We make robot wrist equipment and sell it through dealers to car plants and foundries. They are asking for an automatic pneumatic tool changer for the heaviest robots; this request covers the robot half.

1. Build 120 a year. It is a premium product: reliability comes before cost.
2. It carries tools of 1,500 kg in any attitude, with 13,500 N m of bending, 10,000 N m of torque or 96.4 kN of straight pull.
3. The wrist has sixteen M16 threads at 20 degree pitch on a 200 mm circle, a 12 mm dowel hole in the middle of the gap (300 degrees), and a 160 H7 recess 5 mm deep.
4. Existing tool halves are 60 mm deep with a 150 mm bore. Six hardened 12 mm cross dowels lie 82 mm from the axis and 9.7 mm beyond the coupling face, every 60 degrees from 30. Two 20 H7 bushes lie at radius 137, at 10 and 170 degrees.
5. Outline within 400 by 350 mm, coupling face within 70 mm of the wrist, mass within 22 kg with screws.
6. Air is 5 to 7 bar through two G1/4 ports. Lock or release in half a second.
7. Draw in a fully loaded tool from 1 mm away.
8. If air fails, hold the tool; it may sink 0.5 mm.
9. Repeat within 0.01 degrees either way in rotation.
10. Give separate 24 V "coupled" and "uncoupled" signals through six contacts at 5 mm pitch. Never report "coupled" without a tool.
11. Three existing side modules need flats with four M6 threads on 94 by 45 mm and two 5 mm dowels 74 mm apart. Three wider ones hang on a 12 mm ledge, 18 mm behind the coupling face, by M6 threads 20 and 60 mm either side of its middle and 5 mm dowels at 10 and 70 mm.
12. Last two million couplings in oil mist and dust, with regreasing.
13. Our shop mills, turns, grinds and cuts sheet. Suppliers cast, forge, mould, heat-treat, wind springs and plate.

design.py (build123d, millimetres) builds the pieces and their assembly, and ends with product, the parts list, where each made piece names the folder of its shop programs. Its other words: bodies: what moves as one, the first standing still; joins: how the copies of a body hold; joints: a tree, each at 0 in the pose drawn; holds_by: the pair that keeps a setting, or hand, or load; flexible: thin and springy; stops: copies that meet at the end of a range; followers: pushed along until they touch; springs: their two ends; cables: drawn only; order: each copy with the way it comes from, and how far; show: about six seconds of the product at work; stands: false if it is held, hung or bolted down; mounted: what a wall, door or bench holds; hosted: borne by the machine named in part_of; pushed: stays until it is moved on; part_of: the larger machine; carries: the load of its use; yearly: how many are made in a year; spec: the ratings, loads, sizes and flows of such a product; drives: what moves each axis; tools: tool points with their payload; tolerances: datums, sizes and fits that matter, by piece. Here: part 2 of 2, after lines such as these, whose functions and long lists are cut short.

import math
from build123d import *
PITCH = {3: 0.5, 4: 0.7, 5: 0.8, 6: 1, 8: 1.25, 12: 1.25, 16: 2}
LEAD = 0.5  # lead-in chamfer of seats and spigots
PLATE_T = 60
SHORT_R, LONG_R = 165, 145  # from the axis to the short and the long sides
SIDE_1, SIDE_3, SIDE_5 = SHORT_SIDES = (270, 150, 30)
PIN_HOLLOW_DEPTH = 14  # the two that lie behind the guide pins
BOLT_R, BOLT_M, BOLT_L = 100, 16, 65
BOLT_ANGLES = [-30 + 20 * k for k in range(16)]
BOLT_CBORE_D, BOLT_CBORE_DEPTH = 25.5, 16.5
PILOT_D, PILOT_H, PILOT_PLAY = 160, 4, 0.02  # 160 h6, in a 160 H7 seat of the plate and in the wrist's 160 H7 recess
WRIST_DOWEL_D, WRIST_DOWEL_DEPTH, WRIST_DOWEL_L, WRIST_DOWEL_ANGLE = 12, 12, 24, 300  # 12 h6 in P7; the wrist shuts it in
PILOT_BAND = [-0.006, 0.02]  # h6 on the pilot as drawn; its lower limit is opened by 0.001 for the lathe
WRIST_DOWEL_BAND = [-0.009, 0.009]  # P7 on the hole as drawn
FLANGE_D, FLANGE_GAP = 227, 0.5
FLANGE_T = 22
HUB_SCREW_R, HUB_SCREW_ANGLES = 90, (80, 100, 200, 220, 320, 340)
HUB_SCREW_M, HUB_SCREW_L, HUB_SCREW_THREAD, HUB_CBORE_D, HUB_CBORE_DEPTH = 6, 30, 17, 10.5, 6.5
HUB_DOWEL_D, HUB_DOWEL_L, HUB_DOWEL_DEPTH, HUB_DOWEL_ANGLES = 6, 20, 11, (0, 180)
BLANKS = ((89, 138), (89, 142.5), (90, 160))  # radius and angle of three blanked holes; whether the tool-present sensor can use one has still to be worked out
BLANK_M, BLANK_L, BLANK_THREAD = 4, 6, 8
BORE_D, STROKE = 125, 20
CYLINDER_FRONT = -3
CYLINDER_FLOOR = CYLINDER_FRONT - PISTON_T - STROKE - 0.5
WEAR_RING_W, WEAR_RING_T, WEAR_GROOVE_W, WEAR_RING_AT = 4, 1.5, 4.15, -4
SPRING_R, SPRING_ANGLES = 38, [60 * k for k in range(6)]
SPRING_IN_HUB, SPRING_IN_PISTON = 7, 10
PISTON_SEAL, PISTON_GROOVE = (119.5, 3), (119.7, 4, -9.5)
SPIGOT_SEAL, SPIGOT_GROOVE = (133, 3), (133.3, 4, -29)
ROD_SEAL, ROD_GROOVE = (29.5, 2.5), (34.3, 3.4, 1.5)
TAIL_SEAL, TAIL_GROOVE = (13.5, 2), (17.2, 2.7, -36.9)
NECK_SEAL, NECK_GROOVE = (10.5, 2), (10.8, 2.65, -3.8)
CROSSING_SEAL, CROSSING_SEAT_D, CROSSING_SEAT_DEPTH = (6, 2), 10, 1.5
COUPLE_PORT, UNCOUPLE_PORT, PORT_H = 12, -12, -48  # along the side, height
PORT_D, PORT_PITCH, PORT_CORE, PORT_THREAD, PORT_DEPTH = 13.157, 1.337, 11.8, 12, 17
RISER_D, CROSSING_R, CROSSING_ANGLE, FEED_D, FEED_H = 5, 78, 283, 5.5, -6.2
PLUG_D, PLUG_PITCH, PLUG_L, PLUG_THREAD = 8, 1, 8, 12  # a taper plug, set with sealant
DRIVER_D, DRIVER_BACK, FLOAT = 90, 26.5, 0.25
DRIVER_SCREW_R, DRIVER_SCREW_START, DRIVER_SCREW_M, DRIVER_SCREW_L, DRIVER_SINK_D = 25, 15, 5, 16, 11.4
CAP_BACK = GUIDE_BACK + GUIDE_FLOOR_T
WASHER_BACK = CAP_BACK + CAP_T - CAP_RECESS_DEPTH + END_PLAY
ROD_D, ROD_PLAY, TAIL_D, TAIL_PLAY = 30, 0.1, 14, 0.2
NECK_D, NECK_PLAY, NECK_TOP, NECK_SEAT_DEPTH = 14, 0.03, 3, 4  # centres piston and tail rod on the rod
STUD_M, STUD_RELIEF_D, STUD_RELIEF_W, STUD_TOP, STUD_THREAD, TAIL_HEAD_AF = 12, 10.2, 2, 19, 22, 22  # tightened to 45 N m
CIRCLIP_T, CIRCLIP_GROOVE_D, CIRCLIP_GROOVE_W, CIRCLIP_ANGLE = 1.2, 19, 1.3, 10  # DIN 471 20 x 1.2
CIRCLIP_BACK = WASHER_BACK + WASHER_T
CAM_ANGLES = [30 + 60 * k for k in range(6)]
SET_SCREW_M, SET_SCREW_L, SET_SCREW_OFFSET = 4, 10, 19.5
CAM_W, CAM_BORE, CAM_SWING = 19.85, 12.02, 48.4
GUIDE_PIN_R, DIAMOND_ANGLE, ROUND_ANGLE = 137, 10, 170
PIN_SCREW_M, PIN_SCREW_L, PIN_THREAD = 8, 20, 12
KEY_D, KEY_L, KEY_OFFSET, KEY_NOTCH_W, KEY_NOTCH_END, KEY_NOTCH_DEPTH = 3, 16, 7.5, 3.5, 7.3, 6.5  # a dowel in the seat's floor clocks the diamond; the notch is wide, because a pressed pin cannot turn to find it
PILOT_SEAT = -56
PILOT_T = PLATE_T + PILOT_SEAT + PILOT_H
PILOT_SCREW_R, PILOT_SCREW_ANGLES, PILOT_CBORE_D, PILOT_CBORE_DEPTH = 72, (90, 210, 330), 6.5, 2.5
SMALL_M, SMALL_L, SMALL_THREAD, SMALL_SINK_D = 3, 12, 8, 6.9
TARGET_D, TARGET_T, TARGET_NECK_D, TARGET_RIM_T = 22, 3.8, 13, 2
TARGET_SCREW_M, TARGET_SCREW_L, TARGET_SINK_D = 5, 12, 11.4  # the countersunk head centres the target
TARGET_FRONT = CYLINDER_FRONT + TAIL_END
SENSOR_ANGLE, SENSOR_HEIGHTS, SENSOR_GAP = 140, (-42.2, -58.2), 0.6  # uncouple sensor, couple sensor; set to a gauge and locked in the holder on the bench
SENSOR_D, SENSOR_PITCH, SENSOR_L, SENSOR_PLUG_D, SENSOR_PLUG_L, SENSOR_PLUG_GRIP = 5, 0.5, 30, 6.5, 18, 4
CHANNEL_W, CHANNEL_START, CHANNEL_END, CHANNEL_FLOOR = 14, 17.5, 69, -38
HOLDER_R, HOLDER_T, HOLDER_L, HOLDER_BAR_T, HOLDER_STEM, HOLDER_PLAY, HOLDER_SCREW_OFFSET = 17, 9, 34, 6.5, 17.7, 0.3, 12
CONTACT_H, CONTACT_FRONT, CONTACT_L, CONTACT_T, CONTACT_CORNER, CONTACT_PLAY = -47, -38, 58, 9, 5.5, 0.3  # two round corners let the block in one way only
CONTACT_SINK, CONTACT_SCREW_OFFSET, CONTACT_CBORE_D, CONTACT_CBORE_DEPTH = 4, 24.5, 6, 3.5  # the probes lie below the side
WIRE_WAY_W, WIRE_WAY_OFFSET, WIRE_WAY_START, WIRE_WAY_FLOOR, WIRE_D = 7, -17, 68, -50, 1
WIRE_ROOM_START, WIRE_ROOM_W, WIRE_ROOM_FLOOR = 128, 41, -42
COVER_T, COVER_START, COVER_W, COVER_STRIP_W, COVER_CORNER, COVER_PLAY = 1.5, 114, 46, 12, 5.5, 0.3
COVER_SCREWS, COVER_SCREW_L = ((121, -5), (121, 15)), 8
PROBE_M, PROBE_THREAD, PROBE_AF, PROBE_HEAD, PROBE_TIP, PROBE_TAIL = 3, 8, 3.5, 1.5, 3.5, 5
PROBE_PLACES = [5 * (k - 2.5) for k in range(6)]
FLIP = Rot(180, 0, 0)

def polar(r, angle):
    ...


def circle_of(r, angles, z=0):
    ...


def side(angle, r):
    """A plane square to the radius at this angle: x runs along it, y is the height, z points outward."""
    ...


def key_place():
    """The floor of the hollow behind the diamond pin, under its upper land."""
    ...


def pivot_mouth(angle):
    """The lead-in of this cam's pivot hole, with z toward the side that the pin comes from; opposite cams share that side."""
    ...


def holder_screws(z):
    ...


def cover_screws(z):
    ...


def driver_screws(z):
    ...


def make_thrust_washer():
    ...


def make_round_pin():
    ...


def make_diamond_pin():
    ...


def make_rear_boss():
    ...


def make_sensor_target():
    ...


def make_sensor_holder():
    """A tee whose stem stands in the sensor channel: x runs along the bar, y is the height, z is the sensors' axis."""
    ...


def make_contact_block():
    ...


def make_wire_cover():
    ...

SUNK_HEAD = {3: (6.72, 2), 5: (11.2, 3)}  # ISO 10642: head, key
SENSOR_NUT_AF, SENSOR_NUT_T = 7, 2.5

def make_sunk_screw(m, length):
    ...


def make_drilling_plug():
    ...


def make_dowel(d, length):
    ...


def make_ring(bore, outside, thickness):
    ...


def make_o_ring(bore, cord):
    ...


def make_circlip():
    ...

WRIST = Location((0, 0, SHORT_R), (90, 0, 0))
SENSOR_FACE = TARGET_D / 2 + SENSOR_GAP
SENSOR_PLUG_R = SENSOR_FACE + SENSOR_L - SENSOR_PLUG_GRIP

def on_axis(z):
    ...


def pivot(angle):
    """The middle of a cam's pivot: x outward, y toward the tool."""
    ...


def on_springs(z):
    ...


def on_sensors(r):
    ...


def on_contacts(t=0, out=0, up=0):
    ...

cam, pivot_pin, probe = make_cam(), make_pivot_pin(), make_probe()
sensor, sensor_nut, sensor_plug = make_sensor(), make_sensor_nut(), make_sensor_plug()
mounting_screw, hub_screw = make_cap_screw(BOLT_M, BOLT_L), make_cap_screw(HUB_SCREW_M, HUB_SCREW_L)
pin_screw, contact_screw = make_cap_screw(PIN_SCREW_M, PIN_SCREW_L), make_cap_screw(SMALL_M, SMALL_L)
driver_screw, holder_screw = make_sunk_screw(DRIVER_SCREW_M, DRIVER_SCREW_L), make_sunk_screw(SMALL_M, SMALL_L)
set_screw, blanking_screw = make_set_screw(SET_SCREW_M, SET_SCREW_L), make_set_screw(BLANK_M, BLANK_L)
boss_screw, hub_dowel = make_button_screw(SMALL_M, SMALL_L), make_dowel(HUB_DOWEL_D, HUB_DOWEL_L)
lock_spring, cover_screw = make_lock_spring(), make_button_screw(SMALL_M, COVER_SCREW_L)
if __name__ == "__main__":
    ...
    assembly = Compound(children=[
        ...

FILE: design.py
        *[WRIST * place * FLIP * driver_screw for place in driver_screws(DRIVER_BACK + DRIVER_SINK_D / 2 - SUNK_HEAD[DRIVER_SCREW_M][0] / 2)],  # Driver screw
        on_axis(WASHER_BACK) * make_thrust_washer(),  # Thrust washer-1
        on_axis(CIRCLIP_BACK) * Rot(Z=90 + CIRCLIP_ANGLE) * make_circlip(),  # Circlip-1
        on_axis(CYLINDER_FRONT + PISTON_GROOVE[2]) * make_o_ring(*PISTON_SEAL),  # Piston seal-1
        on_axis(CYLINDER_FRONT + WEAR_RING_AT - WEAR_RING_W / 2) * make_ring(BORE_D - 2 * WEAR_RING_T, BORE_D - 0.06, WEAR_RING_W),  # Wear ring-1
        on_axis(CYLINDER_FRONT + NECK_GROOVE[2]) * make_o_ring(*NECK_SEAL),  # Neck seal-1
        on_axis(ROD_GROOVE[2]) * make_o_ring(*ROD_SEAL),  # Rod seal-1
        on_axis(TAIL_GROOVE[2]) * make_o_ring(*TAIL_SEAL),  # Tail seal-1
        on_axis(SPIGOT_GROOVE[2]) * make_o_ring(*SPIGOT_SEAL),  # Spigot seal-1
        WRIST * Pos(*polar(CROSSING_R, CROSSING_ANGLE), -FLANGE_T - CROSSING_SEAT_DEPTH / 2) * make_o_ring(*CROSSING_SEAL),  # Crossing seal-1
        WRIST * side(CROSSING_ANGLE, FLANGE_D / 2 - LEAD) * Pos(0, FEED_H) * make_drilling_plug(),  # Drilling plug-1
        *[WRIST * Pos(*polar(*place)) * blanking_screw for place in BLANKS],  # Blanking screw
        *[WRIST * place * hub_dowel for place in circle_of(HUB_SCREW_R, HUB_DOWEL_ANGLES, -FLANGE_T - HUB_DOWEL_DEPTH)],  # Hub dowel
        *[WRIST * place * hub_screw for place in circle_of(HUB_SCREW_R, HUB_SCREW_ANGLES, -HUB_CBORE_DEPTH)],  # Hub screw
        WRIST * Pos(*polar(GUIDE_PIN_R, ROUND_ANGLE)) * make_round_pin(),  # Round pin-1
        WRIST * Pos(*polar(GUIDE_PIN_R, DIAMOND_ANGLE)) * make_diamond_pin(),  # Diamond pin-1
        *[WRIST * place * FLIP * pin_screw for place in circle_of(GUIDE_PIN_R, (ROUND_ANGLE, DIAMOND_ANGLE), PIN_HOLLOW_DEPTH - PLATE_T)],  # Pin screw
        WRIST * key_place() * Pos(0, 0, KEY_L) * FLIP * make_dowel(KEY_D, KEY_L),  # Clocking dowel-1
        on_axis(TARGET_FRONT) * make_sensor_target(),  # Sensor target-1
        on_axis(TARGET_FRONT - TARGET_T + TARGET_SINK_D / 2 - SUNK_HEAD[TARGET_SCREW_M][0] / 2) * FLIP * make_sunk_screw(TARGET_SCREW_M, TARGET_SCREW_L),  # Target screw-1
        WRIST * side(SENSOR_ANGLE, HOLDER_R) * Pos(0, PILOT_SEAT) * make_sensor_holder(),  # Sensor holder-1
        *[place * sensor for place in on_sensors(SENSOR_FACE)],  # Proximity sensor
        *[place * sensor_nut for place in on_sensors(HOLDER_R + HOLDER_T)],  # Sensor nut
        *[place * sensor_plug for place in on_sensors(SENSOR_PLUG_R)],  # Sensor plug
        *[WRIST * place * FLIP * holder_screw for place in holder_screws(PILOT_SEAT - HOLDER_BAR_T + SMALL_SINK_D / 2 - SUNK_HEAD[SMALL_M][0] / 2)],  # Holder screw
        on_contacts() * make_contact_block(),  # Contact block-1
        *[on_contacts(t) * probe for t in PROBE_PLACES],  # Spring probe
        *[on_contacts(t, -CONTACT_CBORE_DEPTH) * contact_screw for t in (-CONTACT_SCREW_OFFSET, CONTACT_SCREW_OFFSET)],  # Contact screw
        on_axis(PILOT_SEAT - COVER_T) * Rot(Z=SIDE_3) * make_wire_cover(),  # Wire cover-1
        *[WRIST * place * FLIP * cover_screw for place in cover_screws(PILOT_SEAT - COVER_T)],  # Cover screw
        on_axis(PILOT_SEAT) * make_rear_boss(),  # Rear boss-1
        *[WRIST * place * FLIP * boss_screw for place in circle_of(PILOT_SCREW_R, PILOT_SCREW_ANGLES, PILOT_SEAT - PILOT_T + PILOT_CBORE_DEPTH)],  # Boss screw
        WRIST * Pos(*polar(BOLT_R, WRIST_DOWEL_ANGLE), WRIST_DOWEL_DEPTH - PLATE_T) * FLIP * make_dowel(WRIST_DOWEL_D, WRIST_DOWEL_L),  # Wrist dowel-1
        *[WRIST * place * mounting_screw for place in circle_of(BOLT_R, BOLT_ANGLES, -BOLT_CBORE_DEPTH)],  # Mounting screw
    ])


def point(place):
    return [round(v, 3) for v in place.position]


def way(place, sense=1):
    return [round(sense * v, 4) for v in Plane(place).z_dir]


def copies(name, count):
    return [f"{name}-{k + 1}" for k in range(count)]


def put(names, direction, travel):
    return {"put": names, "from": direction, "travel": travel}


def sensor_core(k):
    """Core k runs from its sensor's plug through the wire way to contact k + 1."""
    across, level = 1.2 * (k % 3 - 1), (WIRE_WAY_FLOOR + PILOT_SEAT) / 2 - CONTACT_H + (0.8 if k < 3 else -0.8)
    start = on_sensors(SENSOR_PLUG_R + SENSOR_PLUG_L)[k // 3] * Pos(across, 0)
    mouth, room = (on_contacts(WIRE_WAY_OFFSET + across, r + CONTACT_SINK - SHORT_R, level) for r in (CHANNEL_END + CHANNEL_W / 4, WIRE_ROOM_START))
    tail = on_contacts(PROBE_PLACES[k], -CONTACT_T - PROBE_TAIL)
    return {"d": WIRE_D, "finish": ("brown plastic", "blue plastic", "black plastic")[k % 3],
            "through": [["frame", point(place), way(place)] for place in (start, mouth, room, tail)]}


def in_port(offset):
    return point(WRIST * side(SIDE_1, SHORT_R - PORT_THREAD / 2) * Pos(offset, PORT_H))


def in_cylinder(z):
    return point(WRIST * Pos(*polar(BORE_D / 3, SIDE_1), z))


FRONT, BACK = way(WRIST), way(WRIST, -1)
AIR_BAR, PEAK_BAR = 6, 7
RATED_PULL = 96393  # N, from the tool through the six cams and their pivots
CAM_TORQUE = 20000  # N mm that each cam gets at 6 bar, after friction
LOCK_AREA = math.pi / 4 * (BORE_D**2 - ROD_D**2)
CAM_NAMES = [f"cam {k + 1}" for k in range(len(CAM_ANGLES))]
SPRING_NAMES = copies("Lock spring", len(SPRING_ANGLES))
STOP_SCREWS = [f"Pivot set screw-{2 * k + (1 if a < 180 else 2)}" for k, a in enumerate(CAM_ANGLES)]  # at the far end of each pivot
STUD = {"d": STUD_M, "pitch": PITCH[STUD_M], "from": [0, 0, NECK_TOP + STUD_RELIEF_W]}
SENSOR_THREAD = {"d": SENSOR_D, "pitch": SENSOR_PITCH, "from": [0, 0, 0]}

product = {
    "name": "Robot tool changer, robot half, 1,500 kg",
    "yearly": 120,
    "part_of": "industrial robot",
    "stands": False,
    "mounted": ["Plate-1", *copies("Mounting screw", len(BOLT_ANGLES))],
    "pieces": {
        "Plate": {"folder": "plate", "material": "aluminium 7075-T6", "finish": "#55b820 anodised aluminium"},
        "Hub": {"folder": "hub", "material": "alloy steel 34CrNiMo6", "finish": "#8e8c8d satin nickel"},
        "Cam": {"folder": "cam", "material": "tool steel O1", "finish": "#606060 blackened steel"},
        "Pivot pin": {"folder": "pivot_pin", "material": "bearing steel 100Cr6", "finish": "ground steel"},
        "Rod": {"folder": "rod", "material": "alloy steel 42CrMo4", "finish": "#585858 blackened steel",
                "threads": [{"male": False, **STUD, "to": [0, 0, STUD_THREAD]}]},
        "Tail rod": {"folder": "tail_rod", "material": "alloy steel 42CrMo4", "finish": "blackened steel",
                     "threads": [{"male": True, **STUD, "to": [0, 0, STUD_TOP]}]},
        "Piston": {"folder": "piston", "material": "aluminium 7075-T6", "finish": "hard anodised aluminium"},
        "Lock spring": {"folder": "lock_spring", "material": "spring steel", "finish": "phosphated steel"},
        "Driver ring": {"folder": "driver_ring", "material": "tool steel O1", "finish": "blackened steel"},
        "Driver guide": {"folder": "driver_guide", "material": "steel C45", "finish": "#8e8c8d satin nickel"},
        "Driver cap": {"folder": "driver_cap", "material": "case-hardening steel 16MnCr5", "finish": "#555555 blackened steel"},
        "Thrust washer": {"folder": "thrust_washer", "material": "alloy steel 42CrMo4", "finish": "#585858 blackened steel"},
        "Round pin": {"folder": "round_pin", "material": "case-hardening steel 16MnCr5", "finish": "#686868 blackened steel"},
        "Diamond pin": {"folder": "diamond_pin", "material": "case-hardening steel 16MnCr5", "finish": "#686868 blackened steel"},
        "Rear boss": {"folder": "rear_boss", "material": "aluminium 7075-T6", "finish": "hard anodised aluminium"},
        "Sensor target": {"folder": "sensor_target", "material": "free-cutting steel 11SMnPb30", "finish": "zinc steel"},
        "Sensor holder": {"folder": "sensor_holder", "material": "aluminium 6061-T6", "finish": "aluminium",
                          "threads": [{"male": False, **SENSOR_THREAD, "from": [0, h - PILOT_SEAT, 0], "to": [0, h - PILOT_SEAT, HOLDER_T]} for h in SENSOR_HEIGHTS]},
        "Contact block": {"folder": "contact_block", "material": "acetal (POM)", "finish": "black plastic"},
        "Wire cover": {"folder": "wire_cover", "material": "aluminium 5052-H32", "finish": "aluminium"},
        "Mounting screw": {"bought": f"ISO4762 M{BOLT_M}x{BOLT_L}", "finish": "zinc steel", "hosted": True},
        "Hub screw": {"bought": f"ISO4762 M{HUB_SCREW_M}x{HUB_SCREW_L}", "finish": "zinc steel"},
        "Pin screw": {"bought": f"ISO4762 M{PIN_SCREW_M}x{PIN_SCREW_L}", "finish": "zinc steel"},
        "Contact screw": {"bought": f"ISO4762 M{SMALL_M}x{SMALL_L}", "finish": "zinc steel"},
        "Driver screw": {"bought": f"ISO10642 M{DRIVER_SCREW_M}x{DRIVER_SCREW_L}", "finish": "blackened steel"},
        "Holder screw": {"bought": f"ISO10642 M{SMALL_M}x{SMALL_L}", "finish": "zinc steel"},
        "Boss screw": {"bought": f"ISO7380 M{SMALL_M}x{SMALL_L}", "finish": "zinc steel"},
        "Cover screw": {"bought": f"ISO7380 M{SMALL_M}x{COVER_SCREW_L}", "finish": "zinc steel"},
        "Target screw": {"bought": f"ISO10642 M{TARGET_SCREW_M}x{TARGET_SCREW_L}", "finish": "zinc steel"},
        "Pivot set screw": {"bought": f"ISO4026 M{SET_SCREW_M}x{SET_SCREW_L}", "finish": "zinc steel"},
        "Blanking screw": {"bought": f"ISO4026 M{BLANK_M}x{BLANK_L}", "finish": "zinc steel"},
        "Sensor nut": {"bought": "sensor lock nut M5 x 0.5, 7 across flats", "material": "stainless steel 303", "finish": "stainless steel", "grams": 0.5,
                       "threads": [{"male": False, **SENSOR_THREAD, "to": [0, 0, SENSOR_NUT_T]}]},
        "Hub dowel": {"bought": "hardened dowel pin 6 m6 x 20, steel, ISO 8734", "material": "hardened steel, 60 HRC", "finish": "blackened steel", "grams": 4.4},
        "Clocking dowel": {"bought": "hardened dowel pin 3 m6 x 16, steel, ISO 8734", "material": "hardened steel, 60 HRC", "finish": "ground steel", "grams": 0.9},
        "Wrist dowel": {"bought": "hardened dowel pin 12 h6 x 24, steel", "material": "hardened steel, 60 HRC", "finish": "ground steel", "grams": 21},
        "Circlip": {"bought": "shaft circlip DIN 471 20 x 1.2, groove 19 x 1.3", "material": "spring steel", "finish": "zinc steel", "grams": 1.3, "flexible": True},
        "Drilling plug": {"bought": "taper screw plug DIN906 M8x1, steel, hexagon socket 4", "material": "mild steel S235", "finish": "blackened steel", "grams": 2.5,
                          "threads": [{"male": True, "d": PLUG_D, "pitch": PLUG_PITCH, "from": [0, 0, 0], "to": [0, 0, -PLUG_L]}]},
        **{name: {"bought": f"ORING {bore}x{cord}", "material": "rubber NBR", "finish": "black rubber"} for name, (bore, cord) in (
            ("Piston seal", PISTON_SEAL), ("Neck seal", NECK_SEAL), ("Rod seal", ROD_SEAL),
            ("Tail seal", TAIL_SEAL), ("Spigot seal", SPIGOT_SEAL), ("Crossing seal", CROSSING_SEAL))},
        "Wear ring": {"bought": "piston guide ring 125 x 122 x 4, PTFE tape", "material": "PTFE", "finish": "brown plastic", "grams": 6, "flexible": True},
        "Proximity sensor": {"bought": "inductive proximity sensor M5 x 0.5 x 30, range 1.5 mm, PNP, 10 to 30 V DC, 100 mA, keyed M5 socket", "material": "stainless steel 303",
                             "finish": "stainless steel", "grams": 4, "threads": [{"male": True, **SENSOR_THREAD, "to": [0, 0, SENSOR_L]}]},
        "Sensor plug": {"bought": "keyed cable plug M5, 3 pins, straight, 60 V, 1 A", "material": "TPU", "finish": "black plastic", "grams": 2,
                        "threads": [{"male": False, **SENSOR_THREAD, "to": [0, 0, SENSOR_PLUG_GRIP]}]},
        "Spring probe": {"bought": "screw-in spring contact probe M3 x 8, solder tail, 3 A", "material": "brass C360", "finish": "gold", "grams": 0.6,
                         "threads": [{"male": True, "d": PROBE_M, "pitch": PITCH[PROBE_M], "from": [0, 0, 0], "to": [0, 0, -PROBE_THREAD]}]},
    },
    "tolerances": {
        "Rear boss": {"features": [{"at": [(PILOT_D - PILOT_PLAY) / 2, 0, -PILOT_T / 2], "size": PILOT_BAND}]},
        "Plate": {"features": [{"at": point(Pos(*polar(BOLT_R, WRIST_DOWEL_ANGLE), WRIST_DOWEL_DEPTH / 2 - PLATE_T)), "size": WRIST_DOWEL_BAND}]},
    },
    "bodies": {
        "frame": ["Plate-1", "Hub-1"],
        "piston": ["Rod-1", "Tail rod-1", "Piston-1", "Piston seal-1", "Wear ring-1", "Neck seal-1", "Thrust washer-1", "Circlip-1", "Sensor target-1", "Target screw-1"],
        "driver": ["Driver cap-1", "Driver guide-1", "Driver ring-1", *copies("Driver screw", 6)],
        **{name: [f"Cam-{k + 1}"] for k, name in enumerate(CAM_NAMES)},
    },
    "joins": [
        *[[pin, "Plate-1", "press"] for pin in ("Hub dowel-1", "Hub dowel-2", "Clocking dowel-1", "Wrist dowel-1", "Round pin-1", "Diamond pin-1")],
        ["Circlip-1", "Rod-1", "snap"],
    ],
    "joints": [
        {"name": "lock", "type": "slide", "on": "frame", "moves": "piston", "at": point(on_axis(CYLINDER_FRONT)), "axis": BACK, "range": [0, STROKE]},
        {"name": "float", "type": "slide", "on": "piston", "moves": "driver", "at": point(on_axis(CAP_BACK)), "axis": [1, 0, 0], "range": [-FLOAT, FLOAT], "holds_by": "load"},
        *[{"name": name, "type": "hinge", "on": "frame", "moves": name, "at": point(pivot(a)), "axis": way(pivot(a)), "range": [0, CAM_SWING]} for name, a in zip(CAM_NAMES, CAM_ANGLES)],
    ],
    # The second stop is met only without a tool. On a tool the cams seat at about 16.5 mm, and the rest takes up tolerance and wear.
    "stops": [
        {"joint": "lock", "at": 0, "between": ["Piston-1", "Hub-1"]},
        {"joint": "lock", "at": STROKE, "between": ["Tail rod-1", "Plate-1"]},
    ],
    # Pivots, tails and flanks are greased. The cap swings the cams out, and the ring, after 1.7 mm of lost motion that knocks them free, draws them in.
    "followers": [{"joint": name, "between": [f"Cam-{k + 1}", "Driver cap-1", "Driver ring-1"], "pushed": True} for k, name in enumerate(CAM_NAMES)],
    "springs": [{"copy": name, "from": ["piston", point(a)], "to": ["frame", point(b)]} for name, a, b in zip(SPRING_NAMES, on_springs(-SPRING_IN_PISTON), on_springs(SPRING_IN_HUB))],
    "drives": [{"joint": "lock", "by": ["Hub-1", "Piston-1"], "rated": round(LOCK_AREA * AIR_BAR / 10), "peak": round(LOCK_AREA * PEAK_BAR / 10), "speed": 50}],
    "tools": [{"on": "Hub-1", "at": point(on_axis(0)), "payload_kg": 1500}],
    "carries": [{"on": copies("Pivot pin", len(CAM_ANGLES)), "newtons": RATED_PULL, "way": FRONT}],
    # Supply: one 24 V DC rail (22 to 28 V) from the robot's control module on side 3; each sensor draws 10 mA and switches up to 100 mA.
    # Uncouple sensor (Proximity sensor-1): contact 1 +24 V brown, 2 0 V blue, 3 "uncoupled" black, to an input of the robot's controller.
    # Couple sensor (Proximity sensor-2): contact 4 +24 V brown, 5 0 V blue, 6 "coupled" black, to a second input.
    # Drive: air from the valve of an outside module on side 1, which the booster in the box feeds at a regulated 7 bar; an emergency stop leaves that valve in the coupled state.
    # Contacts, cores, plugs and sensors are joined and tested on the bench, and are laid into the open back together; the tool-present sensor has still to be added.
    "cables": [sensor_core(k) for k in range(len(PROBE_PLACES))],
    "order": [
        {"group": "piston unit", "steps": [
            {"put": ["Tail rod-1"]}, put(["Neck seal-1"], FRONT, 30), put(["Piston-1"], FRONT, 40), put(["Rod-1"], FRONT, 25),
            put(["Wear ring-1"], FRONT, 10), put(["Piston seal-1"], BACK, 10)]},
        {"group": "driver", "steps": [
            {"put": ["Driver cap-1"]}, put(["Driver guide-1"], BACK, 15), put(["Driver ring-1"], BACK, 15), put(copies("Driver screw", 6), BACK, 25)]},
        {"group": "hub unit", "steps": [
            {"put": ["Hub-1"]}, put(["Rod seal-1", "Spigot seal-1"], BACK, 45),
            put(["Drilling plug-1"], way(WRIST * side(CROSSING_ANGLE, 0)), 12), put(copies("Blanking screw", len(BLANKS)), FRONT, 10),
            put(SPRING_NAMES, BACK, 45), put(["@piston unit"], BACK, 90), put(["@driver"], FRONT, 30),
            put(["Thrust washer-1"], FRONT, 10), put(["Circlip-1"], FRONT, 10),
            put(STOP_SCREWS, FRONT, 15),
            *[step for k, a in enumerate(CAM_ANGLES) for step in (
                put([f"Cam-{k + 1}"], way(WRIST * side(a, 0)), 50), put([f"Pivot pin-{k + 1}"], way(WRIST * pivot_mouth(a)), 75))],
            put([name for name in copies("Pivot set screw", 2 * len(CAM_ANGLES)) if name not in STOP_SCREWS], FRONT, 15)]},
        {"group": "sensors", "steps": [
            {"put": ["Sensor holder-1"]},
            *[put(copies(name, 2), way(on_sensors(0)[0]), 25) for name in ("Proximity sensor", "Sensor nut", "Sensor plug")]]},
        {"group": "contacts", "steps": [{"put": ["Contact block-1"]}, put(copies("Spring probe", len(PROBE_PLACES)), way(on_contacts()), 20)]},
        {"put": ["Plate-1"]},
        put(["Tail seal-1", "Crossing seal-1", *copies("Hub dowel", 2)], FRONT, 40),
        put(["@hub unit"], FRONT, 45), put(copies("Hub screw", len(HUB_SCREW_ANGLES)), FRONT, 40),
        put(["Sensor target-1"], BACK, 25), put(["Target screw-1"], BACK, 30),
        put(["@contacts", "@sensors"], BACK, 25), put(copies("Contact screw", 2), way(on_contacts()), 20), put(copies("Holder screw", 2), BACK, 15),
        put(["Wire cover-1"], BACK, 10), put(copies("Cover screw", len(COVER_SCREWS)), BACK, 15),
        put(["Rear boss-1"], BACK, 10), put(copies("Boss screw", len(PILOT_SCREW_ANGLES)), BACK, 20),
        put(["Clocking dowel-1"], BACK, 35), put(["Round pin-1", "Diamond pin-1"], FRONT, 40), put(copies("Pin screw", 2), BACK, 40),
        put(["Wrist dowel-1"], BACK, 15), put(copies("Mounting screw", len(BOLT_ANGLES)), FRONT, 90),
    ],
    "show": [
        {"move": {"lock": STROKE}, "seconds": 1.5}, {"move": {"lock": 0}, "seconds": 1.5},
        {"move": {"lock": STROKE}, "seconds": 1.5}, {"move": {"lock": 0}, "seconds": 1.5},
    ],
    "spec": {
        "size": [358, None, 310], "grams": 19090, "volts": 24,
        "mates": [["Plate-1", "G1/4"], ["Plate-1", "PCD 200"]],
        "work": [{"drive": "lock", "by": "fluid", "out": "cam 1", "travel": 48, "newtons": len(CAM_ANGLES) * CAM_TORQUE, "rated": round(LOCK_AREA * AIR_BAR / 10)}],
        "loads": [{"in": "Hub-1", "bar": PEAK_BAR}],
        "flows": [
            {"of": "air", "bar": AIR_BAR, "bore": RISER_D - 1, "in": in_port(COUPLE_PORT), "out": in_cylinder(CYLINDER_FRONT - STROKE / 2), "open": {"lock": STROKE}},
            {"of": "air", "bar": AIR_BAR, "bore": RISER_D - 1, "in": in_port(UNCOUPLE_PORT), "out": in_cylinder(CYLINDER_FLOOR + STROKE / 2), "open": {"lock": 0}},
        ],
    },
}
